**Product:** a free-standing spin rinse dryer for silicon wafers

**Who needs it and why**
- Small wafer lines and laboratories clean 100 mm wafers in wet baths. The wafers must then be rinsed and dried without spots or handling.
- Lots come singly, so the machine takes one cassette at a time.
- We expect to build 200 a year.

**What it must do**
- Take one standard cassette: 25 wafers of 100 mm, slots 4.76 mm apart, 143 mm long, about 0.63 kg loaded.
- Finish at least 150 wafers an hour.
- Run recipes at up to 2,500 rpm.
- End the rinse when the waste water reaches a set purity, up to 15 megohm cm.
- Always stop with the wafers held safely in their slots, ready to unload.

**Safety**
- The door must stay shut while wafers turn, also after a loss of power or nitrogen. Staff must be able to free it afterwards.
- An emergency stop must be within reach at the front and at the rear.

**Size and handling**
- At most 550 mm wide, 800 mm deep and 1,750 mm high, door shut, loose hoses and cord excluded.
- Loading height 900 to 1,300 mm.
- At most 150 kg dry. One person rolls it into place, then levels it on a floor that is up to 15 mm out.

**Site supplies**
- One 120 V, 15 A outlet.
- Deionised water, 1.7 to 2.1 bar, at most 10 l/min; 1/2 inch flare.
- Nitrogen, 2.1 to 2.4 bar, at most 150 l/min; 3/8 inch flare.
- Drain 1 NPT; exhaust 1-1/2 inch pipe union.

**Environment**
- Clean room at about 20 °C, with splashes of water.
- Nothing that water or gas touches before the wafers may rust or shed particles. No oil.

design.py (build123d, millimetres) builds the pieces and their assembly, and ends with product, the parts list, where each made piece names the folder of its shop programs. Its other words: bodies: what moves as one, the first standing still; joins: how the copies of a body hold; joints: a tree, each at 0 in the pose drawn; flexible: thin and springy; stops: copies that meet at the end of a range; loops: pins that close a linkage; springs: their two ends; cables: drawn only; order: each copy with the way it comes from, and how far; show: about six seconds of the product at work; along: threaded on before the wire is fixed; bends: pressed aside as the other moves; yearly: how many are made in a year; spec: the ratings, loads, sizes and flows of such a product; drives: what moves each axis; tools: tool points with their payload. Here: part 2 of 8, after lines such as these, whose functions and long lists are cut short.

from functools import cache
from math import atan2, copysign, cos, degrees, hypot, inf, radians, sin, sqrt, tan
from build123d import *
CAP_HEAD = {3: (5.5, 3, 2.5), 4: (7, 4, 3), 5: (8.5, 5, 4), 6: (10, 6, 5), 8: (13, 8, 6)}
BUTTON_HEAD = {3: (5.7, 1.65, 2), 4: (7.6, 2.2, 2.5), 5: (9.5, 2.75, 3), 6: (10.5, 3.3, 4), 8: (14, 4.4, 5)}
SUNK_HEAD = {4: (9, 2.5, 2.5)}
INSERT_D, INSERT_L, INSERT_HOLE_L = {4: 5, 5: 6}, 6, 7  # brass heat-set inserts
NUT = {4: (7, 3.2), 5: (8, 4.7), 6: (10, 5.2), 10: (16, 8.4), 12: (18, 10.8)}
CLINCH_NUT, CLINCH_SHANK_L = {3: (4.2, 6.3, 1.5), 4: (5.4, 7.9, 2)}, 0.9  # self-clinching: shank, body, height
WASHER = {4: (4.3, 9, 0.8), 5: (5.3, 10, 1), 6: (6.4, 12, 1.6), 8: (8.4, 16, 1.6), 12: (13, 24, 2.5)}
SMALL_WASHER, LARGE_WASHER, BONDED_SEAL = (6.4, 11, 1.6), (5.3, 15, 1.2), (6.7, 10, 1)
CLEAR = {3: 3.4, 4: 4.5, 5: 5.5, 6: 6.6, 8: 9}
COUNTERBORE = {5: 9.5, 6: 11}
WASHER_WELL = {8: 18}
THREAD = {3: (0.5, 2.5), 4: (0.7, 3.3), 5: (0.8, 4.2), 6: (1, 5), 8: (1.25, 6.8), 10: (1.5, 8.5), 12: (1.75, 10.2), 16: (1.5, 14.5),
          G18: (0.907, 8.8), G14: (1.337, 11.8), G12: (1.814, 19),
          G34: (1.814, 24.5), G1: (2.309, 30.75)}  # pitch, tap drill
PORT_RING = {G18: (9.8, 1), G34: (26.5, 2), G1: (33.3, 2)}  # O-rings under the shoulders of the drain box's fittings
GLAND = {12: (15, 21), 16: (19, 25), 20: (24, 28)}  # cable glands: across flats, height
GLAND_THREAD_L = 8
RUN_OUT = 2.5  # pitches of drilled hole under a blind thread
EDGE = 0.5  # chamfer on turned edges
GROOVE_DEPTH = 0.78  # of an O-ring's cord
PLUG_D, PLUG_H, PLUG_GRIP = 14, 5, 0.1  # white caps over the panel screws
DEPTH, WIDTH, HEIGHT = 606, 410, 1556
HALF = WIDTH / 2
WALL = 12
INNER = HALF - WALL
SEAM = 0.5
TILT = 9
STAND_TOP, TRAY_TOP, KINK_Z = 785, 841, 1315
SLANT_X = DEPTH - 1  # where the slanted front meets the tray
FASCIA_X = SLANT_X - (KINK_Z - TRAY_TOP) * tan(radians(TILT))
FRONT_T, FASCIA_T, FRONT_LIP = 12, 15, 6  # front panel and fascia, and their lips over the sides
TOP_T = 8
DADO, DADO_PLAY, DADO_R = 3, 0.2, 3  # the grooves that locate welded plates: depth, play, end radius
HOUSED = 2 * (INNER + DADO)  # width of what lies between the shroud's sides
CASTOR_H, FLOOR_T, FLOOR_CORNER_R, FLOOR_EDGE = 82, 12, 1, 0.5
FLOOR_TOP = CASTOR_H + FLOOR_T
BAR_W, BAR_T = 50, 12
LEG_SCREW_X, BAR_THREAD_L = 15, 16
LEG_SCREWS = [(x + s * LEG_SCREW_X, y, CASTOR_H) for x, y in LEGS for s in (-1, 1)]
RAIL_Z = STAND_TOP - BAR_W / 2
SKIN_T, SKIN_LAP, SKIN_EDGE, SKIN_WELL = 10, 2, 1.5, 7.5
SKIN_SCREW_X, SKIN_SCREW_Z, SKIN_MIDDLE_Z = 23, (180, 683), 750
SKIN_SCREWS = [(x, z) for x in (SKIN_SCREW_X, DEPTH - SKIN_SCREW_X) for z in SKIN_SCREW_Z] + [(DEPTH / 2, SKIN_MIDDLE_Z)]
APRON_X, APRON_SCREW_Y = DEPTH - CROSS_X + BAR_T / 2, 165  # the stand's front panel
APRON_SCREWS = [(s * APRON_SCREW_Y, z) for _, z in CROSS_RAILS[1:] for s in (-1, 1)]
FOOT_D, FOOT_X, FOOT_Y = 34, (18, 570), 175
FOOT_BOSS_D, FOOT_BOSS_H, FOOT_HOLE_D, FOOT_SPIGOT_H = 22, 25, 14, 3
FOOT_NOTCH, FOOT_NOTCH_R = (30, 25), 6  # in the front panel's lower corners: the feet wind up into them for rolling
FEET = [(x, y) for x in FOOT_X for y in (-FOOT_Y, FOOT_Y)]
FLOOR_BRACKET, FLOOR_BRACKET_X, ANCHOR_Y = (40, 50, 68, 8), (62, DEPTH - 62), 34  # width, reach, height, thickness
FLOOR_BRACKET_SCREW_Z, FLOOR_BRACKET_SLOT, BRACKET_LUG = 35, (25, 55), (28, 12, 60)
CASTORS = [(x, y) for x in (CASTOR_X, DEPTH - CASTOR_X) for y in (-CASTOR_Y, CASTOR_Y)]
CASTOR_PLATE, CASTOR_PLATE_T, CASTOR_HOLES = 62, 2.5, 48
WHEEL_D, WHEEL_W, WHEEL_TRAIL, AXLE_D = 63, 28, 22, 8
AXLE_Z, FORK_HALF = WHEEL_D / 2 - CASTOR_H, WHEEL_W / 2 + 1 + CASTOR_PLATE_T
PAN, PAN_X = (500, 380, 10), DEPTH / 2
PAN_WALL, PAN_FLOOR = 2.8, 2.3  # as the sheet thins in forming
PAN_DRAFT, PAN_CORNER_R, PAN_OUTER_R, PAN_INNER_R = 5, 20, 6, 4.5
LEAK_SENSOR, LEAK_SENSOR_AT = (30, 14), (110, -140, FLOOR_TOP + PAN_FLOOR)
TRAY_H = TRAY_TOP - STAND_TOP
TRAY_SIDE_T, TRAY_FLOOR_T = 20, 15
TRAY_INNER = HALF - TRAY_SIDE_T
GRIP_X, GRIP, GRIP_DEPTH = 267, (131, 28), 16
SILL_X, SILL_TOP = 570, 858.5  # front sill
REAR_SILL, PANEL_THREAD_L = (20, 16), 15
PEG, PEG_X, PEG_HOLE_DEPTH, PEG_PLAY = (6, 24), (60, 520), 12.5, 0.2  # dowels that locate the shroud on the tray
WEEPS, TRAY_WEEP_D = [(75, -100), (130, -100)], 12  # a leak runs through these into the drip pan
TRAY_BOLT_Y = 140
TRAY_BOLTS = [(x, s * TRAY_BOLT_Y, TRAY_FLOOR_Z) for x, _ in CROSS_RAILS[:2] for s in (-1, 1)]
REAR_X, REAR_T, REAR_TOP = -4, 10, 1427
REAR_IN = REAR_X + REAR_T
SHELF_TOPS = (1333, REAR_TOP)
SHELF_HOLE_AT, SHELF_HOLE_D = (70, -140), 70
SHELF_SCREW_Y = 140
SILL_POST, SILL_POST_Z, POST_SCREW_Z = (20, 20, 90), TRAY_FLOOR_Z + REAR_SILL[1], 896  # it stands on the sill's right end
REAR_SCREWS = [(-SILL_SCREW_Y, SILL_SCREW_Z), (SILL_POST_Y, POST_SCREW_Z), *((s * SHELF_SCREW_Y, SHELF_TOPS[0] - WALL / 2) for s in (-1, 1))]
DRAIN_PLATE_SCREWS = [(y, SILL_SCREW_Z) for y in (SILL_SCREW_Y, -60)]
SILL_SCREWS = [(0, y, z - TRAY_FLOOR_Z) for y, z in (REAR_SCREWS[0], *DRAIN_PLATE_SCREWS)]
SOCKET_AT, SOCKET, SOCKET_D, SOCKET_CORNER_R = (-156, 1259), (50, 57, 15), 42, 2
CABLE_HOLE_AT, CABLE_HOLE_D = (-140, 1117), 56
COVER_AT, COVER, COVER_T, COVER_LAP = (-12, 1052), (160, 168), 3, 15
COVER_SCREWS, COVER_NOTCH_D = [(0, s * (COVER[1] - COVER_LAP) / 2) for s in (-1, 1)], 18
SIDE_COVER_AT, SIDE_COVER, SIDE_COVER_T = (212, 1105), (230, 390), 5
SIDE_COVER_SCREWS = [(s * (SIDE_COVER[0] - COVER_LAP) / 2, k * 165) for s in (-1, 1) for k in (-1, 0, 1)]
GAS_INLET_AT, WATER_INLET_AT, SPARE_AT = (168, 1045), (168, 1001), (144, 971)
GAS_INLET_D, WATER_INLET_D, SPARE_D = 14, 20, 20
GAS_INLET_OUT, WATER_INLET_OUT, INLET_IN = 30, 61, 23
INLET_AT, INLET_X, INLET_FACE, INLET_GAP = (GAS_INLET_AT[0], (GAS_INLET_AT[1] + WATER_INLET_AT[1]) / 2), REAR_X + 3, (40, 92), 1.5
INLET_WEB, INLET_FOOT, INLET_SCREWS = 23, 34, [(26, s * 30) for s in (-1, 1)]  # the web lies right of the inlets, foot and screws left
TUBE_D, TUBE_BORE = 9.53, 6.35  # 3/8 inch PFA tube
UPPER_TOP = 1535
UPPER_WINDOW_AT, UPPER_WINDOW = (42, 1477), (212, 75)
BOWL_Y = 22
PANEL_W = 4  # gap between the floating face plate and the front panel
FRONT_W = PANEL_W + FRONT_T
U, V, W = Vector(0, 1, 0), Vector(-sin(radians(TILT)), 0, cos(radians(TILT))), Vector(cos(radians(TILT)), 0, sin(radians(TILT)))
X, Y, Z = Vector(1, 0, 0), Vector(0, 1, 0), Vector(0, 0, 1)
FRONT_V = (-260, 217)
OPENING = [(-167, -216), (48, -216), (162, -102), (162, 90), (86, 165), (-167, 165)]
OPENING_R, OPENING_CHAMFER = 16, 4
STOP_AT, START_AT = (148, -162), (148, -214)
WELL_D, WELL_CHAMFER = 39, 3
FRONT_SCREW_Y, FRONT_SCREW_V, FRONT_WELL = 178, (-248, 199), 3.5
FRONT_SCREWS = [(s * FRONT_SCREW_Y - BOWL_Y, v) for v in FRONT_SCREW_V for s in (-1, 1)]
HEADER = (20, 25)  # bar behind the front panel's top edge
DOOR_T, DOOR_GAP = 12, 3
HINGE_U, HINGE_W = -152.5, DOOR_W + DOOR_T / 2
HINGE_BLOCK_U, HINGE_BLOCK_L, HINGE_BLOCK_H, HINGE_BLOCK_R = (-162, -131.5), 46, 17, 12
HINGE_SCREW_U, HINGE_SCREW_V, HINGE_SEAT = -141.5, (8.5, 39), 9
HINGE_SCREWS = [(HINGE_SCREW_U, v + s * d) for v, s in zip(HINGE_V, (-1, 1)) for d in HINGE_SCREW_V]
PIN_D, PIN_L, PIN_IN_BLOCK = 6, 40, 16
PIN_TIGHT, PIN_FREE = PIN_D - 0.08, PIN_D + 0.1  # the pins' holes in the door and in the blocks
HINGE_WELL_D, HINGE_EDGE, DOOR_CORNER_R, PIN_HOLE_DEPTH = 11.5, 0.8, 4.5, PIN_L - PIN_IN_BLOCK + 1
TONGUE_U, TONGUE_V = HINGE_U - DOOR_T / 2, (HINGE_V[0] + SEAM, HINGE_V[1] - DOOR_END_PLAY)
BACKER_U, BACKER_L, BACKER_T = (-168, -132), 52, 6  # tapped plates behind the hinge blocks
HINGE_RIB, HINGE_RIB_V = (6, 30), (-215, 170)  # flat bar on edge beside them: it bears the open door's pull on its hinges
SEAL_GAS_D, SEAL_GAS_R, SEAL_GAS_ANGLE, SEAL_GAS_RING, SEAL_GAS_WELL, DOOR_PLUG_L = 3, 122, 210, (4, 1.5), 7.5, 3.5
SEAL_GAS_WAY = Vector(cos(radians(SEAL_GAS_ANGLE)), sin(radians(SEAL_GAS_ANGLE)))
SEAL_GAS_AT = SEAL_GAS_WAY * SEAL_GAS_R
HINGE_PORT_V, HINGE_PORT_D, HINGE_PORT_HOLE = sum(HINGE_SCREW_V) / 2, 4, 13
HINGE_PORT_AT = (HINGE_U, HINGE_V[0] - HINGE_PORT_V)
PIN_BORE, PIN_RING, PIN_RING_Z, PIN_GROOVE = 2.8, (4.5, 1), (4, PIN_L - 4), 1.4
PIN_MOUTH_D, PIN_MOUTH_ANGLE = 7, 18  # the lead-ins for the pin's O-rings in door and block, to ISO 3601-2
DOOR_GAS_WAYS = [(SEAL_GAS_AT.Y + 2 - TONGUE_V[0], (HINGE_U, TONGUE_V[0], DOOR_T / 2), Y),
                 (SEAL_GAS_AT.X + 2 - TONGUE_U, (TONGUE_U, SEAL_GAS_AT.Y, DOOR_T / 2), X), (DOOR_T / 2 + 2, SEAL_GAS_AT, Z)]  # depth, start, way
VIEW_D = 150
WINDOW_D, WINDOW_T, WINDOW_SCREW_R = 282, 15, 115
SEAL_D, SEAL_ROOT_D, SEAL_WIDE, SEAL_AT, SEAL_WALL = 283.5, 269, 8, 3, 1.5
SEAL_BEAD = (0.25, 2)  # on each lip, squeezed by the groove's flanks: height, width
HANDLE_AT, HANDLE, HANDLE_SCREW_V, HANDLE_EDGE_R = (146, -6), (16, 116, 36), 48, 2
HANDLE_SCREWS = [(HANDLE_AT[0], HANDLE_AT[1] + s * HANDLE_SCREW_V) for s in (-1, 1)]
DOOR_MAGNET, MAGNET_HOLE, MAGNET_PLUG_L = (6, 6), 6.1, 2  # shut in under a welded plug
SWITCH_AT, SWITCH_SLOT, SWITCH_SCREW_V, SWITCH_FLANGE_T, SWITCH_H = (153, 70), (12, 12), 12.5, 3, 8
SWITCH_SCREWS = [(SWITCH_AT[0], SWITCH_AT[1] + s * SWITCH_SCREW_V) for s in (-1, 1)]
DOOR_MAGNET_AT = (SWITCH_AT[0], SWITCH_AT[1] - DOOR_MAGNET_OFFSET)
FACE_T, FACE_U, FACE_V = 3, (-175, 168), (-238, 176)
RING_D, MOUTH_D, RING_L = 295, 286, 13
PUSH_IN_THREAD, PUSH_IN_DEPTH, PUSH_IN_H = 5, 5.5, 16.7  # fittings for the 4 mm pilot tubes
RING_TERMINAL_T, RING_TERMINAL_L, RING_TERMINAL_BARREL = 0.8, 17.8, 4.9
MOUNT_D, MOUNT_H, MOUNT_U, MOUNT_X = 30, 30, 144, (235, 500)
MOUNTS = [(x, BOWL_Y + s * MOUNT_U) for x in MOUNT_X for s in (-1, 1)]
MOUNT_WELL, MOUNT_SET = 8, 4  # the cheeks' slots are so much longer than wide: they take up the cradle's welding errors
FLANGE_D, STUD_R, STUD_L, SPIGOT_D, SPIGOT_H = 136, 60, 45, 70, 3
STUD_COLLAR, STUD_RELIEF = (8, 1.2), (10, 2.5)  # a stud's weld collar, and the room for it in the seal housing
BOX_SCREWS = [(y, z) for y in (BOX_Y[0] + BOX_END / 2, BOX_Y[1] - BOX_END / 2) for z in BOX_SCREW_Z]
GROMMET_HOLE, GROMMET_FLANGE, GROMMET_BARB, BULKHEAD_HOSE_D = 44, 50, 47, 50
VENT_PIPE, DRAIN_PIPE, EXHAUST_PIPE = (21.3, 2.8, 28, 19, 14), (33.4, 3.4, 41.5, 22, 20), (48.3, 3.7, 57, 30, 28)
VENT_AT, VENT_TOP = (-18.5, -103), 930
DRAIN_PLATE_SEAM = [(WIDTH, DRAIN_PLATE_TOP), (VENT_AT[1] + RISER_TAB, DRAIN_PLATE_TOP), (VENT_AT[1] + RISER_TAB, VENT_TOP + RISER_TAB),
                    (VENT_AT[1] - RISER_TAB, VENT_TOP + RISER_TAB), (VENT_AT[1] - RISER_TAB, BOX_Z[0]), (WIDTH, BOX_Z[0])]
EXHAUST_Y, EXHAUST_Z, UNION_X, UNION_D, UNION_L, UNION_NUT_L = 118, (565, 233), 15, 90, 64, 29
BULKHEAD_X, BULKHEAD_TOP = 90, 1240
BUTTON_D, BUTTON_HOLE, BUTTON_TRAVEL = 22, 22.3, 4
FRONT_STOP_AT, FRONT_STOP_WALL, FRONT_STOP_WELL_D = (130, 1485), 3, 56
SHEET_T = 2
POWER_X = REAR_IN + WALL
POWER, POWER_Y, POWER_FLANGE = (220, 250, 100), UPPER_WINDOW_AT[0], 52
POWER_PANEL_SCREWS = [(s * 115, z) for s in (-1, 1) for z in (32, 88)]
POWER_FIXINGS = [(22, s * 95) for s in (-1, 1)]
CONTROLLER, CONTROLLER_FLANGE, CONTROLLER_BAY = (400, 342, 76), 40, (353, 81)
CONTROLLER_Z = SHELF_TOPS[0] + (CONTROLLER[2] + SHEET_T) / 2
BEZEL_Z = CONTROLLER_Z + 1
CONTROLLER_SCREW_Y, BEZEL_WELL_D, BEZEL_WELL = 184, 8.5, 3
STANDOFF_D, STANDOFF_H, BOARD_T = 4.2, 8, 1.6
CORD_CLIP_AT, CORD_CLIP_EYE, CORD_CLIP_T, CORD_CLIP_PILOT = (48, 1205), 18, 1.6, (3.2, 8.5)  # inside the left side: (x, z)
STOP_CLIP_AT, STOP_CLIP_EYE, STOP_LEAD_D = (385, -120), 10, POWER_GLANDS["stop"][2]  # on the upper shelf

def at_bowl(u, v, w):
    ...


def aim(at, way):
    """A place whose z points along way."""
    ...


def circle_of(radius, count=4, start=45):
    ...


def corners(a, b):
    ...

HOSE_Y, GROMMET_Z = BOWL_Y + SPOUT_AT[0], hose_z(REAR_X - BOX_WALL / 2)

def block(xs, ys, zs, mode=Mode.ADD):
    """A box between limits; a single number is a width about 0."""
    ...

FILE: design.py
def boss(d, length, at=(0, 0, 0), way=Z, mode=Mode.ADD):
    with Locations(aim(at, way)):
        Cylinder(d / 2, length, align=(Align.CENTER, Align.CENTER, Align.MIN), mode=mode)


def drill(d, depth, places=((0, 0, 0),), way=Z):
    with Locations(*[aim(p, way) for p in places]):
        Cylinder(d / 2, depth, align=(Align.CENTER, Align.CENTER, Align.MIN), mode=Mode.SUBTRACT)


def drill_point(d, at, way):
    """The cone that a twist drill of 118 degrees leaves."""
    with Locations(aim(at, way)):
        Cone(d / 2, 0, d / 2 / tan(radians(59)), align=(Align.CENTER, Align.CENTER, Align.MIN), mode=Mode.SUBTRACT)


def tapped(d, depth, places=((0, 0, 0),), way=Z):
    """Blind threads, each with its tap drill's run-out."""
    pitch, core = THREAD[d]
    drill(d, depth, places, way)
    drill(core, depth + RUN_OUT * pitch, places, way)


def prism(points, length, plane=Plane.XY, radius=0, mode=Mode.ADD):
    with BuildSketch(plane) as outline:
        with BuildLine():
            Polyline(*points, close=True)
        make_face()
        if radius:
            fillet(outline.vertices(), radius)
    extrude(outline.sketch, amount=length, dir=plane.z_dir, mode=mode)


def pad(size, radius, length, at=(0, 0), plane=Plane.XY, mode=Mode.ADD):
    """A rectangle with round corners, extruded."""
    with BuildSketch(plane) as outline:
        with Locations(at):
            RectangleRounded(size[0], size[1], radius)
    extrude(outline.sketch, amount=length, dir=plane.z_dir, mode=mode)


def dado(long, thick, plane, at=(0, 0)):
    """A stopped groove, into the plane, for a plate's edge of that section; its round ends run on past the plate's corners."""
    pad((long + 2 * DADO_R, thick + DADO_PLAY), DADO_R, DADO, at, plane, Mode.SUBTRACT)


def flats(across, z, length, sides=6, mode=Mode.ADD):
    with BuildSketch(Plane.XY.offset(z)) as outline:
        RegularPolygon(across / 2, sides, major_radius=False)
    extrude(outline.sketch, amount=length, dir=Z, mode=mode)


def turned(profile, mode=Mode.ADD, arc=360):
    """A closed profile of (diameter, z), revolved about z."""
    with BuildSketch(Plane.XZ) as section:
        with BuildLine():
            Polyline(*[(d / 2, z) for d, z in profile], close=True)
        make_face()
    revolve(section.sketch, Axis.Z, arc, mode=mode)


def stepped(start, steps, mode=Mode.ADD, edge=0):
    """A stepped shaft or bore from z = start: each step is (diameter, the z at which it ends), and its own chamfer if that isn't edge."""
    out, beyond = (1, 0) if mode == Mode.ADD else (-1, inf)
    sizes = [beyond, *(step[0] for step in steps), beyond]
    profile, begin = [(0, start)], start
    for k, (d, end, *own) in enumerate(steps):
        lead, way = own[0] if own else edge, copysign(1, end - begin)
        for z, neighbour, order in ((begin, sizes[k], 1), (end, sizes[k + 2], -1)):
            proud = lead and out * (d - neighbour) > 2 * lead
            profile += [(d - 2 * out * lead, z), (d, z + order * way * lead)][::order] if proud else [(d, z)]
        begin = end
    turned([*profile, (0, begin)], mode)


def ring_groove(root, outside, z, wide):
    turned([(root, z - wide / 2), (outside, z - wide / 2), (outside, z + wide / 2), (root, z + wide / 2)], Mode.SUBTRACT)


def face_groove(bore, cord, side):
    """For an O-ring in the face z = 0, cut toward side."""
    inner, outer, depth = face_groove_sizes(bore, cord)
    turned([(inner, 0), (outer, 0), (outer, side * depth), (inner, side * depth)], Mode.SUBTRACT)


def face_groove_sizes(bore, cord):
    return bore - 1, bore + 2 * cord + 1, GROOVE_DEPTH * cord


def port_seat(d):
    """Diameter and depth of the O-ring's seat round a port."""
    bore, cord = PORT_RING[d]
    return round(bore + 2.6 * cord, 1), GROOVE_DEPTH * cord


def sealed_port(d, depth, places, way):
    drill(d, depth, places, way)
    drill(*port_seat(d), places, way)


def folded(path, thickness, length, plane):
    """Sheet along the middle line path, its bends of one thickness inside, extruded from the plane."""
    with BuildSketch(plane) as section:
        with BuildLine():
            points = [Vector(p) for p in path]
            ways = [(b - a).normalized() for a, b in zip(points, points[1:])]
            normals = [Vector(-d.Y, d.X) * thickness / 2 for d in ways]
            shifts = [normals[0], *(a + b for a, b in zip(normals, normals[1:])), normals[-1]]
            Polyline(*[p + s for p, s in zip(points, shifts)], *[p - s for p, s in zip(points, shifts)][::-1], close=True)
        make_face()
        for p, s, a, b in zip(points[1:], shifts[1:], ways, ways[1:]):
            inward = s * a.cross(b).Z
            for corner, radius in ((p + inward, thickness), (p - inward, 2 * thickness)):
                fillet(section.vertices().sort_by_distance(corner)[0], radius)
    extrude(section.sketch, amount=length, dir=plane.z_dir)


def ring(bore, outside, length):
    with BuildPart() as part:
        boss(outside, length)
        drill(bore, length)
    return part.part


def threaded_stud(d, length):
    """It stands on z = 0, with a relief at its root."""
    pitch = THREAD[d][0]
    root, relief = d - 1.5 * pitch, 2 * pitch
    with BuildPart() as stud:
        turned([(0, 0), (root, 0), (root, relief), (d, relief), (d, length - 0.75 * pitch), (root, length), (0, length)])
    return stud.part


def mirrored(shape, about):
    with BuildPart() as part:
        add(shape)
        mirror(about=about, mode=Mode.REPLACE)
    return part.part


# Standard parts


def make_cap_screw(d, length):
    head, high, key = CAP_HEAD[d]
    with BuildPart() as screw:
        turned([(0, -length), (0.8 * d, -length), (d, 0.1 * d - length), (d, 0), (head, 0), (head, 0.9 * high), (0.9 * head, high), (0, high)])
        flats(key, 0.45 * high, high, mode=Mode.SUBTRACT)
    return screw.part


def make_button_screw(d, length):
    head, high, key = BUTTON_HEAD[d]
    with BuildPart() as screw:
        with BuildSketch(Plane.XZ):
            with BuildLine():
                Polyline((0.25 * head, high), (0, high), (0, -length), (0.4 * d, -length), (d / 2, 0.1 * d - length), (d / 2, 0), (head / 2, 0),
                         (head / 2, 0.15 * high))
                RadiusArc((0.25 * head, high), (head / 2, 0.15 * high), head / 2)
            make_face()
        revolve(axis=Axis.Z)
        flats(key, 0.4 * high, high, mode=Mode.SUBTRACT)
    return screw.part


def make_sunk_screw(d, length):
    """The top of its head is z = 0."""
    head, high, key = SUNK_HEAD[d]
    with BuildPart() as screw:
        turned([(0, -length), (0.8 * d, -length), (d, 0.1 * d - length), (d, -high), (head, 0), (0, 0)])
        flats(key, -0.6 * high, high, mode=Mode.SUBTRACT)
    return screw.part


def make_insert(d):
    """Its flush end is z = 0."""
    with BuildPart() as insert:
        boss(INSERT_D[d], INSERT_L, way=-Z)
        drill(d, INSERT_L, way=-Z)
    return insert.part


def make_tapping_screw(d, length):
    """Pan head."""
    with BuildPart() as screw:
        turned([(0, -length), (0.6 * d, -length), (d, 0.4 * d - length), (d, 0), (1.9 * d, 0), (1.9 * d, 0.7 * d), (0, 0.7 * d)])
        fillet(screw.edges().filter_by(GeomType.CIRCLE).sort_by(Axis.Z)[-1], 0.35 * d)
        for sides in ((d, 0.2 * d), (0.2 * d, d)):
            block(*sides, (0.25 * d, d), Mode.SUBTRACT)
    return screw.part


def make_nut(d, sizes=NUT):
    across, high = sizes[d]
    with BuildPart() as nut:
        flats(across, 0, high)
        turned([(d, 0), (across, 0), (1.2 * across, 0.15 * high), (1.2 * across, 0.85 * high), (across, high), (d, high)], Mode.INTERSECT)
    return nut.part


def make_lock_nut(d):
    """ISO 7040, with its nylon insert."""
    across, high = NUT[d]
    with BuildPart() as nut:
        add(make_nut(d))
        turned([(d, high), (0.94 * across, high), (0.8 * across, high + 0.3 * d), (d, high + 0.3 * d)])
    return nut.part


def make_clinch_nut(d):
    """Its body stands on the sheet's face, z = 0."""
    shank, body, high = CLINCH_NUT[d]
    with BuildPart() as nut:
        turned([(d, -CLINCH_SHANK_L), (shank, -CLINCH_SHANK_L), (shank, 0), (body, 0), (body, high), (d, high)])
    return nut.part


def make_washer(d):
    return ring(*WASHER[d])


def make_bonded_seal():
    """A steel ring whose rubber lip closes on an M6 shank."""
    return ring(6, *BONDED_SEAL[1:])


def make_standoff():
    return ring(3, STANDOFF_D, STANDOFF_H)


def make_pin(d, length):
    with BuildPart() as pin:
        boss(d, length)
        chamfer(pin.edges().filter_by(GeomType.CIRCLE), 0.1 * d)
    return pin.part


def make_threaded_rod(d, length):
    with BuildPart() as rod:
        stepped(0, [(d, -length)], edge=0.1 * d)
    return rod.part


def make_weld_stud(d, length):
    with BuildPart() as stud:
        boss(d, length)
        chamfer(stud.edges().sort_by(Axis.Z)[-1], 0.1 * d)
    return stud.part


def make_motor_stud():
    """ISO 13918, as welded."""
    with BuildPart() as stud:
        add(make_weld_stud(6, STUD_L))
        boss(*STUD_COLLAR)
    return stud.part


def make_key(side, length):
    """Parallel key, DIN 6885 A."""
    with BuildPart() as key:
        with BuildSketch():
            SlotOverall(length, side)
        extrude(amount=side)
        chamfer(key.faces().sort_by(Axis.Z)[0].edges() + key.faces().sort_by(Axis.Z)[-1].edges(), 0.3)
    return key.part


def key_place(shaft_d, key, w):
    return Plane((shaft_d / 2 - 0.6 * key[0], 0, w), x_dir=Z, z_dir=X).location


def make_o_ring(bore, cord):
    with BuildPart() as o_ring:
        Torus((bore + cord) / 2, cord / 2)
    return o_ring.part


def make_inner_ring(bearing):
    return ring(bearing[0], bearing[1], bearing[3])


def make_outer_ring(bearing):
    _, inner, outside, wide = bearing
    land = outside - (inner - bearing[0])
    with BuildPart() as outer:
        turned([(inner + 0.2, 0.3), (land, 0.3), (land, 0), (outside, 0), (outside, wide), (land, wide), (land, wide - 0.3),
                (inner + 0.2, wide - 0.3)])
    return outer.part


def make_screw_cap():
    with BuildPart() as cap:
        boss(PLUG_D + PLUG_GRIP, PLUG_H)
        chamfer(cap.edges().sort_by(Axis.Z)[-1], 0.5)
        drill(PLUG_D - 2.6, PLUG_H - 1.2)
    return cap.part


def make_push_in_fitting():
    """M5, for 4 mm tube; its shoulder is z = 0."""
    with BuildPart() as fitting:
        stepped(-4, [(PUSH_IN_THREAD, 0), (9.8, 14.5, 0.6), (5.9, 15.6), (8, PUSH_IN_H)])
        flats(10, 0, 4)
        stepped(-4, [(2.5, 1.7), (4.2, PUSH_IN_H)], Mode.SUBTRACT)
    return fitting.part


def make_silencer():
    with BuildPart() as silencer:
        turned([(0, -4), (PUSH_IN_THREAD, -4), (PUSH_IN_THREAD, 0), (7, 0), (7, 3), (5, 13), (0, 13)])
        flats(8, 0, 3)
        drill(2.5, 14, [(0, 0, -4)])
    return silencer.part


def make_cable_gland(d, cable):
    """Its shoulder is z = 0."""
    across, high = GLAND[d]
    with BuildPart() as gland:
        turned([(cable, -GLAND_THREAD_L), (d, -GLAND_THREAD_L), (d, 0), (0.95 * d, 0), (0.95 * d, 5.5), (1.12 * across, 5.5),
                (1.12 * across, high - 6), (0.95 * d, high), (cable, high)])
        flats(across, 0, 3.5)
        drill(cable, high)
    return gland.part


def make_ring_terminal(d):
    """Its wire comes from +x."""
    with BuildPart() as terminal:
        boss(d + 4.5, RING_TERMINAL_T)
        block((0, 9), 3.4, (0, RING_TERMINAL_T))
        boss(RING_TERMINAL_BARREL, 10.5, (RING_TERMINAL_L, 0, RING_TERMINAL_BARREL / 2 + 0.1), -X)
        drill(d + 0.3, RING_TERMINAL_T)
    return terminal.part


# Stand


def make_floor_plate():
    with BuildPart() as plate:
        pad((DEPTH, WIDTH), FLOOR_CORNER_R, FLOOR_T, (DEPTH / 2, 0))
        chamfer(plate.edges().filter_by(Plane.XY), FLOOR_EDGE)
        drill(CLEAR[6], FLOOR_T, [(x, y, 0) for x, y, _ in LEG_SCREWS])
        drill(FOOT_HOLE_D, FLOOR_T, FEET)
        drill(6, FLOOR_T, [(x + a, y + b) for x, y in CASTORS for a, b in corners(CASTOR_HOLES, CASTOR_HOLES)])
    return plate.part


def make_foot_boss():
    """Its shoulder, under the floor plate, is z = 0"""
    with BuildPart() as foot_boss:
        stepped(-FOOT_BOSS_H, [(FOOT_BOSS_D, 0), (FOOT_HOLE_D - 0.1, FOOT_SPIGOT_H)])
        drill(10, FOOT_BOSS_H + FOOT_SPIGOT_H, [Z * -FOOT_BOSS_H])
    return foot_boss.part


def make_bracket_lug():
    """Under the floor plate; its outer face is y = 0 and the floor z = 0."""
    wide, thick, high = BRACKET_LUG
    with BuildPart() as lug:
        block(wide, (-thick, 0), (CASTOR_H - high, CASTOR_H))
        drill(8, thick, [(0, 0, FLOOR_BRACKET_SCREW_Z)], -Y)
    return lug.part


def make_floor_bracket():
    """The upright's inner face is y = 0 and the foot's underside z = 0."""
    wide, reach, high, t = FLOOR_BRACKET
    low, top = FLOOR_BRACKET_SLOT
    with BuildPart() as bracket:
        folded([(reach, t / 2), (t / 2, t / 2), (t / 2, high)], t, wide, Plane.YZ.offset(-wide / 2))
        drill(CLEAR[8], t, [(0, ANCHOR_Y, 0)])
        with BuildSketch(Plane.XZ):
            with Locations((0, (low + top) / 2)):
                SlotCenterToCenter(top - low, CLEAR[8], rotation=90)
        extrude(amount=-t, mode=Mode.SUBTRACT)
    return bracket.part


def make_leg():
    with BuildPart() as leg:
        block(BAR_W, BAR_T, (0, STAND_TOP - FLOOR_TOP))
        tapped(6, BAR_THREAD_L, [(s * LEG_SCREW_X, 0) for s in (-1, 1)])
        drill(6, BAR_T, [(SKIN_SCREW_X - BAR_W / 2, -BAR_T / 2, z - FLOOR_TOP) for z in SKIN_SCREW_Z], Y)
    return leg.part


def make_side_rail():
    with BuildPart() as rail:
        block(DEPTH - 2 * BAR_W, BAR_T, BAR_W)
        drill(6, BAR_T, [(0, -BAR_T / 2, SKIN_MIDDLE_Z - RAIL_Z)], Y)
    return rail.part


def make_cross_rail():
    with BuildPart() as rail:
        block(BAR_T, WIDTH - 2 * BAR_T, BAR_W)
        drill(6, BAR_T, [(-BAR_T / 2, s * APRON_SCREW_Y, 0) for s in (-1, 1)], X)
        tapped(6, BAR_THREAD_L, [(0, s * TRAY_BOLT_Y, BAR_W / 2) for s in (-1, 1)], -Z)
        tapped(6, BAR_THREAD_L, [(0, EXHAUST_Y, -BAR_W / 2)])
    return rail.part


def capped_holes(places, thickness, d, well):
    """Screw holes through a panel on z = 0, with wells for the caps in its upper face."""
    drill(CLEAR[d], thickness, places)
    drill(PLUG_D, well, [(a, b, thickness) for a, b in places], -Z)


def make_stand_side():
    with BuildPart() as panel:
        block(DEPTH + 2 * SKIN_LAP, (0, STAND_TOP - CASTOR_H), (0, SKIN_T))
        chamfer(panel.faces().sort_by(Axis.Z)[-1].edges(), SKIN_EDGE)
        capped_holes([(x - DEPTH / 2, z - CASTOR_H) for x, z in SKIN_SCREWS], SKIN_T, 6, SKIN_WELL)
    return panel.part


def make_stand_front():
    half = HALF - BAR_T - SEAM
    with BuildPart() as panel:
        block(2 * half, (0, STAND_TOP - FLOOR_TOP - SEAM), (0, SKIN_T))
        for s in (-1, 1):
            pad([2 * side for side in FOOT_NOTCH], FOOT_NOTCH_R, SKIN_T, (s * half, 0), mode=Mode.SUBTRACT)
        capped_holes([(y, z - FLOOR_TOP) for y, z in APRON_SCREWS], SKIN_T, 6, SKIN_WELL)
    return panel.part


def pan_form(inset, bottom, top, radius):
    """The drip pan's shape as a solid, so far within its outer wall and between two heights."""
    narrower = inset + (PAN[2] - bottom) * tan(radians(PAN_DRAFT))
    with BuildPart() as form:
        with BuildSketch(Plane.XY.offset(bottom)):
            RectangleRounded(PAN[0] - 2 * narrower, PAN[1] - 2 * narrower, PAN_CORNER_R - narrower)
        extrude(amount=top - bottom, taper=-PAN_DRAFT)
        fillet(form.edges().group_by(Axis.Z)[0], radius)
    return form.part


def make_drip_pan():
    skin, basin = pan_form(0, 0, PAN[2], PAN_OUTER_R), pan_form(PAN_WALL, PAN_FLOOR, PAN[2], PAN_INNER_R)
    with BuildPart() as pan:
        add(skin)
        add(basin, mode=Mode.SUBTRACT)
    return pan.part


def make_leak_sensor():
    with BuildPart() as sensor:
        boss(*LEAK_SENSOR)
        chamfer(sensor.edges().sort_by(Axis.Z)[-1], 2)
    return sensor.part


def make_levelling_foot():
    with BuildPart() as foot:
        turned([(0, 0), (FOOT_D, 0), (FOOT_D, 3), (FOOT_D - 6, 6), (16, 9), (13, 14), (10, 14), (10, FLOOR_TOP - 2), (0, FLOOR_TOP - 2)])
        flats(13, 14, 6)
    return foot.part


def make_castor_plate():
    with BuildPart() as plate:
        pad((CASTOR_PLATE, CASTOR_PLATE), 6, -CASTOR_PLATE_T)
        boss(42, 8, way=-Z)
        drill(CLEAR[6], CASTOR_PLATE_T, corners(CASTOR_HOLES, CASTOR_HOLES), -Z)
    return plate.part


def make_castor_fork():
    cheek = [(-16, -13), (16, -13), *((WHEEL_TRAIL + a, AXLE_Z + b) for a, b in ((11, 0), (6, -10), (-8, -10)))]
    with BuildPart() as fork:
        boss(44, 6, (0, 0, -8), -Z)
        for s in (-1, 1):
            prism(cheek, -s * CASTOR_PLATE_T, Plane.XZ.offset(s * FORK_HALF))
        boss(AXLE_D, 2 * (FORK_HALF + CASTOR_PLATE_T), (WHEEL_TRAIL, -FORK_HALF - CASTOR_PLATE_T, AXLE_Z), Y)
        boss(13, 5, (WHEEL_TRAIL, FORK_HALF + CASTOR_PLATE_T, AXLE_Z), Y)
    return fork.part


def make_castor_brake():
    """A rocker about the axle, with a tread at each end."""
    with BuildPart() as brake:
        prism([(-34, 10), (-12, -9), (12, -9), (34, 10), (34, 13), (-34, 13)], -CASTOR_PLATE_T, Plane.XZ)
        for s in (-1, 1):
            block((s * 22, s * 34), (0, 15), (11, 13))
        drill(AXLE_D, CASTOR_PLATE_T, way=Y)
    return brake.part


def make_castor_wheel():
    with BuildPart() as wheel:
        Cylinder(WHEEL_D / 2, WHEEL_W)
        fillet(wheel.edges().filter_by(GeomType.CIRCLE), 4)
        Cylinder(8, WHEEL_W + 1.6)
        Cylinder(AXLE_D / 2 + 0.05, WHEEL_W + 2, mode=Mode.SUBTRACT)
    return wheel.part


# Tray


def make_tray_floor():
    with BuildPart() as floor:
        block((REAR_IN, SILL_X), 2 * TRAY_INNER, (0, TRAY_FLOOR_T))
        drill(CLEAR[6], TRAY_FLOOR_T, [(x, y) for x, y, _ in TRAY_BOLTS])
        drill(CLEAR[8], TRAY_FLOOR_T, MOUNTS)
        drill(WASHER_WELL[8], MOUNT_WELL, MOUNTS)
        drill(TRAY_WEEP_D, TRAY_FLOOR_T, WEEPS)
        with Locations((BULKHEAD_X + WALL / 2, 0, TRAY_FLOOR_T)):  # the valve panel stands here
            Box(WALL + DADO_PLAY, WIDTH, 2 * DADO, mode=Mode.SUBTRACT)
    return floor.part


def make_tray_side():
    """Its outer face is z = 0."""
    with BuildPart() as side:
        block((0, DEPTH), TRAY_H, (-TRAY_SIDE_T, 0))
        block((0, REAR_IN), TRAY_H, (-TRAY_SIDE_T, -WALL), Mode.SUBTRACT)  # rebate for the rear panel
        pad(GRIP, 6, -GRIP_DEPTH, (GRIP_X, 0), mode=Mode.SUBTRACT)
        for s in (-1, 1):  # in both edges, so that it serves on either side
            drill(PIN_TIGHT, PEG[1] / 2, [(x, s * TRAY_H / 2, -WALL / 2) for x in PEG_X], Y * -s)
    return side.part


def slant_x(z, w):
    """Where the plane w of the chamber's frame passes the height z."""
    return SLANT_X - (z - TRAY_TOP) * tan(radians(TILT)) - (FRONT_W - w) / cos(radians(TILT))


def make_front_sill():
    origin = Vector(SILL_X, 0, STAND_TOP)
    section = [(SILL_X, STAND_TOP), (DEPTH, STAND_TOP), (DEPTH, TRAY_TOP), (slant_x(TRAY_TOP, PANEL_W), TRAY_TOP),
               (slant_x(SILL_TOP, PANEL_W), SILL_TOP), (SILL_X, SILL_TOP)]
    with BuildPart() as sill:
        prism([(x - origin.X, z - origin.Z) for x, z in section], 2 * TRAY_INNER, Plane.XZ.offset(-TRAY_INNER))
        tapped(5, PANEL_THREAD_L, [at_bowl(u, v, PANEL_W) - origin for u, v in FRONT_SCREWS[:2]], -W)
    return sill.part


def make_rear_sill():
    with BuildPart() as sill:
        block((0, REAR_SILL[0]), 2 * TRAY_INNER, (0, REAR_SILL[1]))
        tapped(4, PANEL_THREAD_L, SILL_SCREWS, X)
    return sill.part


def make_sill_post():
    with BuildPart() as post:
        block((0, SILL_POST[0]), SILL_POST[1], (0, SILL_POST[2]))
        tapped(4, PANEL_THREAD_L, [(0, 0, POST_SCREW_Z - SILL_POST_Z)], X)
    return post.part


def make_rubber_mount():
    with BuildPart() as mount:
        turned([(0, 0), (MOUNT_D, 0), (MOUNT_D, 2), (MOUNT_D - 2, 4), (MOUNT_D - 2, MOUNT_H - 4), (MOUNT_D, MOUNT_H - 2), (MOUNT_D, MOUNT_H),
                (0, MOUNT_H)])
        drill(8, 8)
        drill(8, 8, [(0, 0, MOUNT_H)], -Z)
    return mount.part


# Shroud and panels


SHELF_X = (REAR_IN, FASCIA_X - FASCIA_T + DADO)
HEADER_MIDDLE = at_bowl(0, FRONT_SCREW_V[1], PANEL_W - HEADER[1] / 2)


def hatch(size, thickness, screws, face, wall):
    """An opening through a wall, about the origin of its outer face, with a flush cover's seat and the holes for its inserts."""
    pad([side - 2 * COVER_LAP for side in size], 8, -wall, plane=face, mode=Mode.SUBTRACT)
    pad([side + 2 * SEAM for side in size], 8 + SEAM, -thickness, plane=face, mode=Mode.SUBTRACT)
    drill(INSERT_D[4], wall, [face.from_local_coords(at) for at in screws], -face.z_dir)


def shroud_side():
    """As on the left: its inner face is z = 0."""
    foot_x, upper_x, high = slant_x(TRAY_TOP, FRONT_W - FRONT_LIP), FASCIA_X - FRONT_LIP, HEIGHT - TRAY_TOP
    with BuildPart() as side:
        prism([(0, 0), (foot_x, 0), (upper_x, (foot_x - upper_x) / tan(radians(TILT))), (upper_x, high), (0, high)], WALL)
        block((0, upper_x), (high - TOP_T, high), (0, DADO), Mode.SUBTRACT)
        for z in SHELF_TOPS:
            dado(DEPTH, WALL, Plane.XY, (REAR_IN + DEPTH / 2, z - WALL / 2 - TRAY_TOP))
        dado(HEADER[1], HEADER[0], Plane((HEADER_MIDDLE.X, HEADER_MIDDLE.Z - TRAY_TOP), x_dir=(W.X, W.Z)))
        drill(PEG[0] + PEG_PLAY, PEG_HOLE_DEPTH, [(x, 0, WALL / 2) for x in PEG_X], Y)
    return side.part


def make_left_shroud_side():
    with BuildPart() as side:
        add(shroud_side())
        drill(*CORD_CLIP_PILOT, [(CORD_CLIP_AT[0], CORD_CLIP_AT[1] - TRAY_TOP)])
    return side.part


def make_right_shroud_side():
    outer_face = Plane((SIDE_COVER_AT[0], SIDE_COVER_AT[1] - TRAY_TOP, -WALL), x_dir=X, z_dir=-Z)
    with BuildPart() as side:
        add(mirrored(shroud_side(), Plane.XY))
        hatch(SIDE_COVER, SIDE_COVER_T, SIDE_COVER_SCREWS, outer_face, WALL)
    return side.part


def make_side_cover():
    with BuildPart() as cover:
        pad(SIDE_COVER, 8, SIDE_COVER_T)
        drill(CLEAR[4], SIDE_COVER_T, SIDE_COVER_SCREWS)
        drill(COVER_NOTCH_D, SIDE_COVER_T, [(0, SIDE_COVER[1] / 2)])  # for a finger
    return cover.part


def make_shroud_top():
    with BuildPart() as top:
        block((0, FASCIA_X - FRONT_LIP), HOUSED, (0, TOP_T))
    return top.part


def make_shelf():
    """Its upper face is z = 0"""
    with BuildPart() as shelf:
        block(SHELF_X, HOUSED, (-WALL, 0))
        drill(SHELF_HOLE_D, WALL, [SHELF_HOLE_AT], -Z)
        drill(CLEAR[4], WALL, [(POWER_X + x, POWER_Y + y) for x, y in POWER_FIXINGS], -Z)
        drill(*CORD_CLIP_PILOT, [STOP_CLIP_AT], -Z)
        tapped(4, PANEL_THREAD_L, [(REAR_IN, s * SHELF_SCREW_Y, -WALL / 2) for s in (-1, 1)], X)
    return shelf.part


def make_fascia():
    high = HEIGHT - KINK_Z
    stop = (FRONT_STOP_AT[0], FRONT_STOP_AT[1] - KINK_Z)
    with BuildPart() as fascia:
        block(2 * INNER, (0, high - TOP_T), (0, FASCIA_T))
        block(WIDTH, (0, high), (FASCIA_T - FRONT_LIP, FASCIA_T))
        with Locations(*[(0, z - WALL / 2 - KINK_Z) for z in SHELF_TOPS]):
            Box(WIDTH, WALL + DADO_PLAY, 2 * DADO, mode=Mode.SUBTRACT)
        pad(CONTROLLER_BAY, 3, FASCIA_T, (0, CONTROLLER_Z - KINK_Z), mode=Mode.SUBTRACT)
        drill(INSERT_D[4], FASCIA_T, [(s * CONTROLLER_SCREW_Y, BEZEL_Z - KINK_Z) for s in (-1, 1)])
        drill(BUTTON_HOLE, FASCIA_T, [stop])
        drill(FRONT_STOP_WELL_D, FASCIA_T - FRONT_STOP_WALL, [stop])
    return fascia.part


def make_header():
    with BuildPart() as header:
        block(HOUSED, HEADER[0], (-HEADER[1], 0))
        tapped(5, PANEL_THREAD_L, [(s * FRONT_SCREW_Y, 0) for s in (-1, 1)], -Z)
    return header.part


def make_front_panel():
    """About the bowl's axis, its rear face on z = 0."""
    with BuildPart() as panel:
        block((SEAM - INNER - BOWL_Y, INNER - SEAM - BOWL_Y), FRONT_V, (0, FRONT_T))
        block((-HALF - BOWL_Y, HALF - BOWL_Y), FRONT_V, (FRONT_T - FRONT_LIP, FRONT_T))
        prism(OPENING, FRONT_T, radius=OPENING_R, mode=Mode.SUBTRACT)
        chamfer(panel.faces().sort_by(Axis.Z)[-1].inner_wires()[0].edges(), OPENING_CHAMFER)
        with Locations((*STOP_AT, FRONT_T), (*START_AT, FRONT_T)):
            CounterSinkHole(WELL_D / 2, WELL_D / 2 + WELL_CHAMFER, counter_sink_angle=90)
        capped_holes(FRONT_SCREWS, FRONT_T, 5, FRONT_WELL)
    return panel.part


def on_rear(place, base=STAND_TOP):
    """A place (y, z) in the coordinates of a panel that faces the rear and stands on base."""
    return (-place[0], place[1] - base)

REAR_HOLES = [(SOCKET_AT, SOCKET_D), (CABLE_HOLE_AT, CABLE_HOLE_D), (SPARE_AT, SPARE_D)]
DRAIN_PLATE_HOLES = [((VENT_AT[1], VENT_TOP), VENT_PIPE[2] + 2), ((HOSE_Y, GROMMET_Z), GROMMET_FLANGE + 4)]


def drain_plate_room(gap=0):
    """All that lies on the drain plate's side of its seam."""
    with BuildSketch() as room:
        Polygon(*[on_rear(point) for point in DRAIN_PLATE_SEAM[::-1]], align=None)
        fillet(room.vertices(), 8)
        if gap:
            offset(amount=gap)
    return room.sketch


def make_rear_panel():
    """It carries no pipe and no clip: with its four screws out it swings aside on the cords."""
    wide, high = (side + 2 * INLET_GAP for side in INLET_FACE)
    with BuildPart() as panel:
        block(2 * (INNER - SEAM), (0, REAR_TOP - STAND_TOP), (0, REAR_T))
        extrude(drain_plate_room(SEAM), amount=REAR_T, dir=Z, mode=Mode.SUBTRACT)
        pad((2 * wide, high), wide / 2, REAR_T, on_rear((INLET_AT[0] + wide / 2, INLET_AT[1])), mode=Mode.SUBTRACT)
        with Locations(*[(*on_rear(p), REAR_T) for p in REAR_SCREWS]):
            CounterSinkHole(CLEAR[4] / 2, SUNK_HEAD[4][0] / 2, counter_sink_angle=90)
        for place, d in REAR_HOLES:
            drill(d, REAR_T, [on_rear(place)])
        hatch(COVER, COVER_T, COVER_SCREWS, Plane((*on_rear(COVER_AT), REAR_T)), REAR_T)
        pad([side + DADO_PLAY for side in SOCKET], SOCKET_CORNER_R, -DADO, on_rear(SOCKET_AT), Plane.XY.offset(REAR_T), Mode.SUBTRACT)
    return panel.part


def make_drain_plate():
    with BuildPart() as plate:
        block(2 * (INNER - SEAM), (0, REAR_TOP - STAND_TOP), (0, REAR_T))
        extrude(drain_plate_room(), amount=REAR_T, dir=Z, mode=Mode.INTERSECT)
        with Locations(*[(*on_rear(p), REAR_T) for p in DRAIN_PLATE_SCREWS]):
            CounterSinkHole(CLEAR[4] / 2, SUNK_HEAD[4][0] / 2, counter_sink_angle=90)
        for place, d in DRAIN_PLATE_HOLES:
            drill(d, REAR_T, [on_rear(place)])
        drill(CLEAR[4], REAR_T, [on_rear(p) for p in BOX_SCREWS])
    return plate.part


def make_inlet_bracket():
    """A channel. Its foot lies on the valve panel, z = 0, and its face carries both inlets."""
    (wide, high), t = INLET_FACE, SHEET_T
    face_z = BULKHEAD_X - INLET_X
    with BuildPart() as bracket:
        folded([(INLET_FOOT, t / 2), (-INLET_WEB, t / 2), (-INLET_WEB, face_z - t / 2), (wide / 2, face_z - t / 2)], t, high,
               Plane.XZ.offset(-high / 2))
        fillet(bracket.edges().filter_by(Axis.Z).group_by(Axis.Z)[-1], wide / 2)
        drill(CLEAR[4], t, INLET_SCREWS)
        for (_, z), d in ((GAS_INLET_AT, GAS_INLET_D), (WATER_INLET_AT, WATER_INLET_D)):
            drill(d + 0.5, t, [(0, z - INLET_AT[1], face_z)], -Z)
    return bracket.part


def make_rear_cover():
    with BuildPart() as cover:
        pad(COVER, 8, COVER_T)
        drill(CLEAR[4], COVER_T, COVER_SCREWS)
        drill(COVER_NOTCH_D, COVER_T, [(s * COVER[0] / 2, 0) for s in (-1, 1)])  # for the fingers
    return cover.part


def make_vent_socket():
    with BuildPart() as socket:
        pad(SOCKET, SOCKET_CORNER_R, SOCKET[2])
        drill(SOCKET_D, SOCKET[2])
    return socket.part


def make_upper_rear_panel():
    with BuildPart() as panel:
        block(2 * (INNER - SEAM), (0, UPPER_TOP - REAR_TOP), (0, WALL))
        pad(UPPER_WINDOW, 4, WALL, on_rear(UPPER_WINDOW_AT, REAR_TOP), mode=Mode.SUBTRACT)
        tapped(4, 9, [(-POWER_Y - y, z) for y, z in POWER_PANEL_SCREWS])
    return panel.part


def make_water_inlet():
    """Bulkhead union with flare ends for 3/8 inch tube; its shoulder is z = 0."""
    with BuildPart() as union:
        stepped(-INLET_IN, [(WATER_INLET_D, 0), (32, 4), (27, 27), (20, 30), (25, WATER_INLET_OUT - 4), (20, WATER_INLET_OUT)])
        flats(26, 5, 20)
        drill(TUBE_BORE, INLET_IN + WATER_INLET_OUT, [(0, 0, -INLET_IN)])
    return union.part


def make_gas_inlet():
    """Bulkhead union for 3/8 inch tube; its shoulder is z = 0."""
    with BuildPart() as union:
        stepped(-INLET_IN, [(GAS_INLET_D, 0), (16, 17), (13, GAS_INLET_OUT)])
        flats(24, 0, 6)
        drill(TUBE_BORE, INLET_IN + GAS_INLET_OUT, [(0, 0, -INLET_IN)])
    return union.part


def make_blanking_plug():
    """Its bead snaps behind the panel."""
    shank = SPARE_D - 0.1
    with BuildPart() as plug:
        turned([(0, 0), (shank - 2.4, 0), (shank - 2.4, -REAR_T - 3), (shank - 1, -REAR_T - 3), (shank + 0.6, -REAR_T - 0.3), (shank, -REAR_T),
                (shank, 0), (SPARE_D + 5, 0), (SPARE_D + 3, 1.2), (0, 1.2)])
    return plug.part


# Door


def door_outline(edge_u):
    """The opening less its gap, with a tongue between the hinge blocks that runs to edge_u."""
    notch_u = HINGE_BLOCK_U[1] + DOOR_GAP
    with BuildSketch() as outline:
        Polygon(*OPENING, align=None)
        fillet(outline.vertices(), OPENING_R)
        offset(amount=-DOOR_GAP)
        split(bisect_by=Plane.YZ.offset(notch_u))
        with Locations((edge_u, TONGUE_V[0])):
            Rectangle(-edge_u, TONGUE_V[1] - TONGUE_V[0], align=Align.MIN)
        fillet([outline.vertices().sort_by_distance((notch_u, v))[0] for v in TONGUE_V], DOOR_CORNER_R)
    return outline.sketch


def pin_mouth(bore, at, way):
    """The cone that squeezes an O-ring of the hollow pin, greased, into its bore."""
    with Locations(aim(at, way)):
        Cone(PIN_MOUTH_D / 2, bore / 2, (PIN_MOUTH_D - bore) / 2 / tan(radians(PIN_MOUTH_ANGLE)), align=(Align.CENTER, Align.CENTER, Align.MIN),
             mode=Mode.SUBTRACT)


def make_door():
    """About the bowl's axis, its inner face on z = 0."""
    middle, outline = DOOR_T / 2, door_outline(HINGE_U)
    with BuildPart() as door:
        extrude(outline, amount=DOOR_T)
        boss(DOOR_T, TONGUE_V[1] - TONGUE_V[0], (HINGE_U, TONGUE_V[0], middle), Y)
        for v, way in zip(TONGUE_V, (Y, -Y)):
            drill(PIN_TIGHT, PIN_HOLE_DEPTH, [(HINGE_U, v, middle)], way)
            drill_point(PIN_D - 0.3, Vector(HINGE_U, v, middle) + way * PIN_HOLE_DEPTH, way)
        pin_mouth(PIN_TIGHT, (HINGE_U, TONGUE_V[0], middle), Y)
        with Locations((0, 0, DOOR_T)):
            CounterSinkHole(VIEW_D / 2, VIEW_D / 2 + OPENING_CHAMFER, counter_sink_angle=90)
        drill(CLEAR[4], DOOR_T, circle_of(WINDOW_SCREW_R))
        drill(CLEAR[5], DOOR_T, HANDLE_SCREWS)
        drill(COUNTERBORE[5], middle, HANDLE_SCREWS)
        drill(MAGNET_HOLE, MAGNET_PLUG_L + DOOR_MAGNET[1], [DOOR_MAGNET_AT])
        for depth, start, way in DOOR_GAS_WAYS:
            drill(SEAL_GAS_D, depth, [start], way)
    return door.part


def make_door_plug():
    """Welding rod that shuts the door's cross drilling"""
    with BuildPart() as plug:
        boss(SEAL_GAS_D, DOOR_PLUG_L)
    return plug.part


def make_magnet_plug():
    """It keeps the magnet in the door, and dry"""
    with BuildPart() as plug:
        boss(DOOR_MAGNET[0], MAGNET_PLUG_L)
    return plug.part


def make_hollow_hinge_pin():
    """The lower pin, which carries the seal's gas"""
    with BuildPart() as pin:
        stepped(0, [(PIN_D, PIN_L)], edge=EDGE)
        for z in PIN_RING_Z:
            ring_groove(PIN_RING[0], PIN_D, z, PIN_GROOVE)
        drill(PIN_BORE, PIN_L)
    return pin.part


def make_hinge_backer():
    """About the gas port, midway between the block's screws"""
    with BuildPart() as backer:
        pad((BACKER_U[1] - BACKER_U[0], BACKER_L), 4, BACKER_T, (sum(BACKER_U) / 2 - HINGE_U, 0))
        drill(HINGE_PORT_HOLE, BACKER_T)
        drill(6, BACKER_T, [(HINGE_SCREW_U - HINGE_U, v - HINGE_PORT_V) for v in HINGE_SCREW_V])
    return backer.part


def make_hinge_rib():
    """Its edge on the face plate is z = 0, its side on the backers x = 0"""
    thick, deep = HINGE_RIB
    with BuildPart() as rib:
        block((-thick, 0), HINGE_RIB_V, (-deep, 0))
    return rib.part


def make_upper_hinge_block():
    """Its face toward the door is y = 0, the pin at x = 0."""
    screws = [(HINGE_SCREW_U - HINGE_U, v, HINGE_BLOCK_H) for v in HINGE_SCREW_V]
    with BuildPart() as hinge:
        block(tuple(u - HINGE_U for u in HINGE_BLOCK_U), (0, HINGE_BLOCK_L), (0, HINGE_BLOCK_H))
        fillet(hinge.edges().filter_by(Axis.Z).group_by(Axis.X)[0].sort_by(Axis.Y)[-1], HINGE_BLOCK_R)
        fillet(hinge.edges().filter_by(Axis.Z).group_by(Axis.X)[-1], 2)
        chamfer(hinge.faces().sort_by(Axis.Z)[-1].edges(), HINGE_EDGE)
        drill(CLEAR[6], HINGE_BLOCK_H, screws, -Z)
        drill(HINGE_WELL_D, HINGE_BLOCK_H - HINGE_SEAT, screws, -Z)
        drill(PIN_FREE, PIN_IN_BLOCK + 1, [(0, 0, HINGE_W)], Y)
    return hinge.part


def make_lower_hinge_block():
    with BuildPart() as hinge:
        add(mirrored(make_upper_hinge_block(), Plane.XZ))
        # the seal's gas comes in from behind and goes on to the pin
        drill(INSERT_D[PUSH_IN_THREAD], INSERT_HOLE_L, [(0, -HINGE_PORT_V)])
        drill(HINGE_PORT_D, HINGE_W + 2, [(0, -HINGE_PORT_V)])
        drill(SEAL_GAS_D, HINGE_PORT_V, [(0, 0, HINGE_W)], -Y)
        pin_mouth(PIN_FREE, (0, 0, HINGE_W), -Y)
    return hinge.part


def make_window():
    """A plug that enters the bowl ring; its face on the door is z = 0."""
    groove_z = -SEAL_AT - SEAL_WIDE / 2
    with BuildPart() as window:
        stepped(0, [(WINDOW_D, -SEAL_AT), (SEAL_ROOT_D, -SEAL_AT - SEAL_WIDE), (WINDOW_D, -WINDOW_T)])
        chamfer(window.edges().sort_by(Axis.Z)[0], 1)
        tapped(4, 9.5, circle_of(WINDOW_SCREW_R), -Z)
        # the seal's gas passes an O-ring and comes out in the groove's floor
        drill(SEAL_GAS_WELL, GROOVE_DEPTH * SEAL_GAS_RING[1], [SEAL_GAS_AT], -Z)
        drill(SEAL_GAS_D, 2 - groove_z, [SEAL_GAS_AT], -Z)
        drill(PIN_BORE, WINDOW_D / 2, [SEAL_GAS_AT + Z * groove_z], SEAL_GAS_WAY)
    return window.part


def make_door_seal():
    """A channel ring, open toward the groove's floor: gas presses its lips on the flanks and its back on the bowl ring. Drawn vented."""
    high, wide = SEAL_BEAD
    lip = [(SEAL_D - 2 * SEAL_WALL, SEAL_WALL), (SEAL_ROOT_D, SEAL_WALL), (SEAL_ROOT_D, -high), (SEAL_ROOT_D + wide, -high),
           (SEAL_ROOT_D + 2 * wide, 0), (SEAL_D, 0)]
    with BuildPart() as seal:
        turned(lip + [(d, SEAL_WIDE - z) for d, z in lip[::-1]])
        fillet(seal.edges().filter_by(GeomType.CIRCLE).group_by(SortBy.RADIUS)[-1], SEAL_WALL)
    return seal.part


def make_handle():
    wide, long, high = HANDLE
    with BuildPart() as handle:
        with BuildSketch(Plane.YZ):
            RectangleRounded(long, 2 * high, 14)
            RectangleRounded(4 * HANDLE_SCREW_V - long, 2 * (high - 12), 8, mode=Mode.SUBTRACT)
            Rectangle(long, high, align=(Align.CENTER, Align.MAX), mode=Mode.SUBTRACT)
        extrude(amount=wide / 2, both=True)
        fillet([edge for side in handle.faces().filter_by(Axis.X) for edge in side.edges() if edge.center().Z > 1], HANDLE_EDGE_R)
        tapped(5, 16, [(0, s * HANDLE_SCREW_V) for s in (-1, 1)])
    return handle.part


def make_magnet():
    with BuildPart() as magnet:
        boss(*DOOR_MAGNET)
    return magnet.part


def make_door_switch():
    with BuildPart() as switch:
        pad((13, 2 * SWITCH_SCREW_V + 7), 2, -SWITCH_FLANGE_T)
        block(13, 17, (-SWITCH_H, 0))
        drill(CLEAR[3], SWITCH_FLANGE_T, [(0, s * SWITCH_SCREW_V) for s in (-1, 1)], -Z)
    return switch.part


# Bowl and cradle


def make_face_plate():
    with BuildPart() as plate:
        block(FACE_U, FACE_V, (0, FACE_T))
        fillet(plate.edges().filter_by(Axis.Z), 4)
        drill(RING_D + 0.2, FACE_T)
        drill(BUTTON_HOLE, FACE_T, [STOP_AT, START_AT])
        drill(CLEAR[6], FACE_T, HINGE_SCREWS)
        drill(HINGE_PORT_HOLE, FACE_T, [HINGE_PORT_AT])
        pad(SWITCH_SLOT, 1.5, FACE_T, SWITCH_AT, mode=Mode.SUBTRACT)
        drill(3, FACE_T, SWITCH_SCREWS)
    return plate.part


def make_bowl_ring():
    with BuildPart() as mouth:
        turned([(MOUTH_D, -RING_L), (RING_D, -RING_L), (RING_D, -0.5), (RING_D - 1, 0), (MOUTH_D + 2, 0), (MOUTH_D, -1)])
    return mouth.part
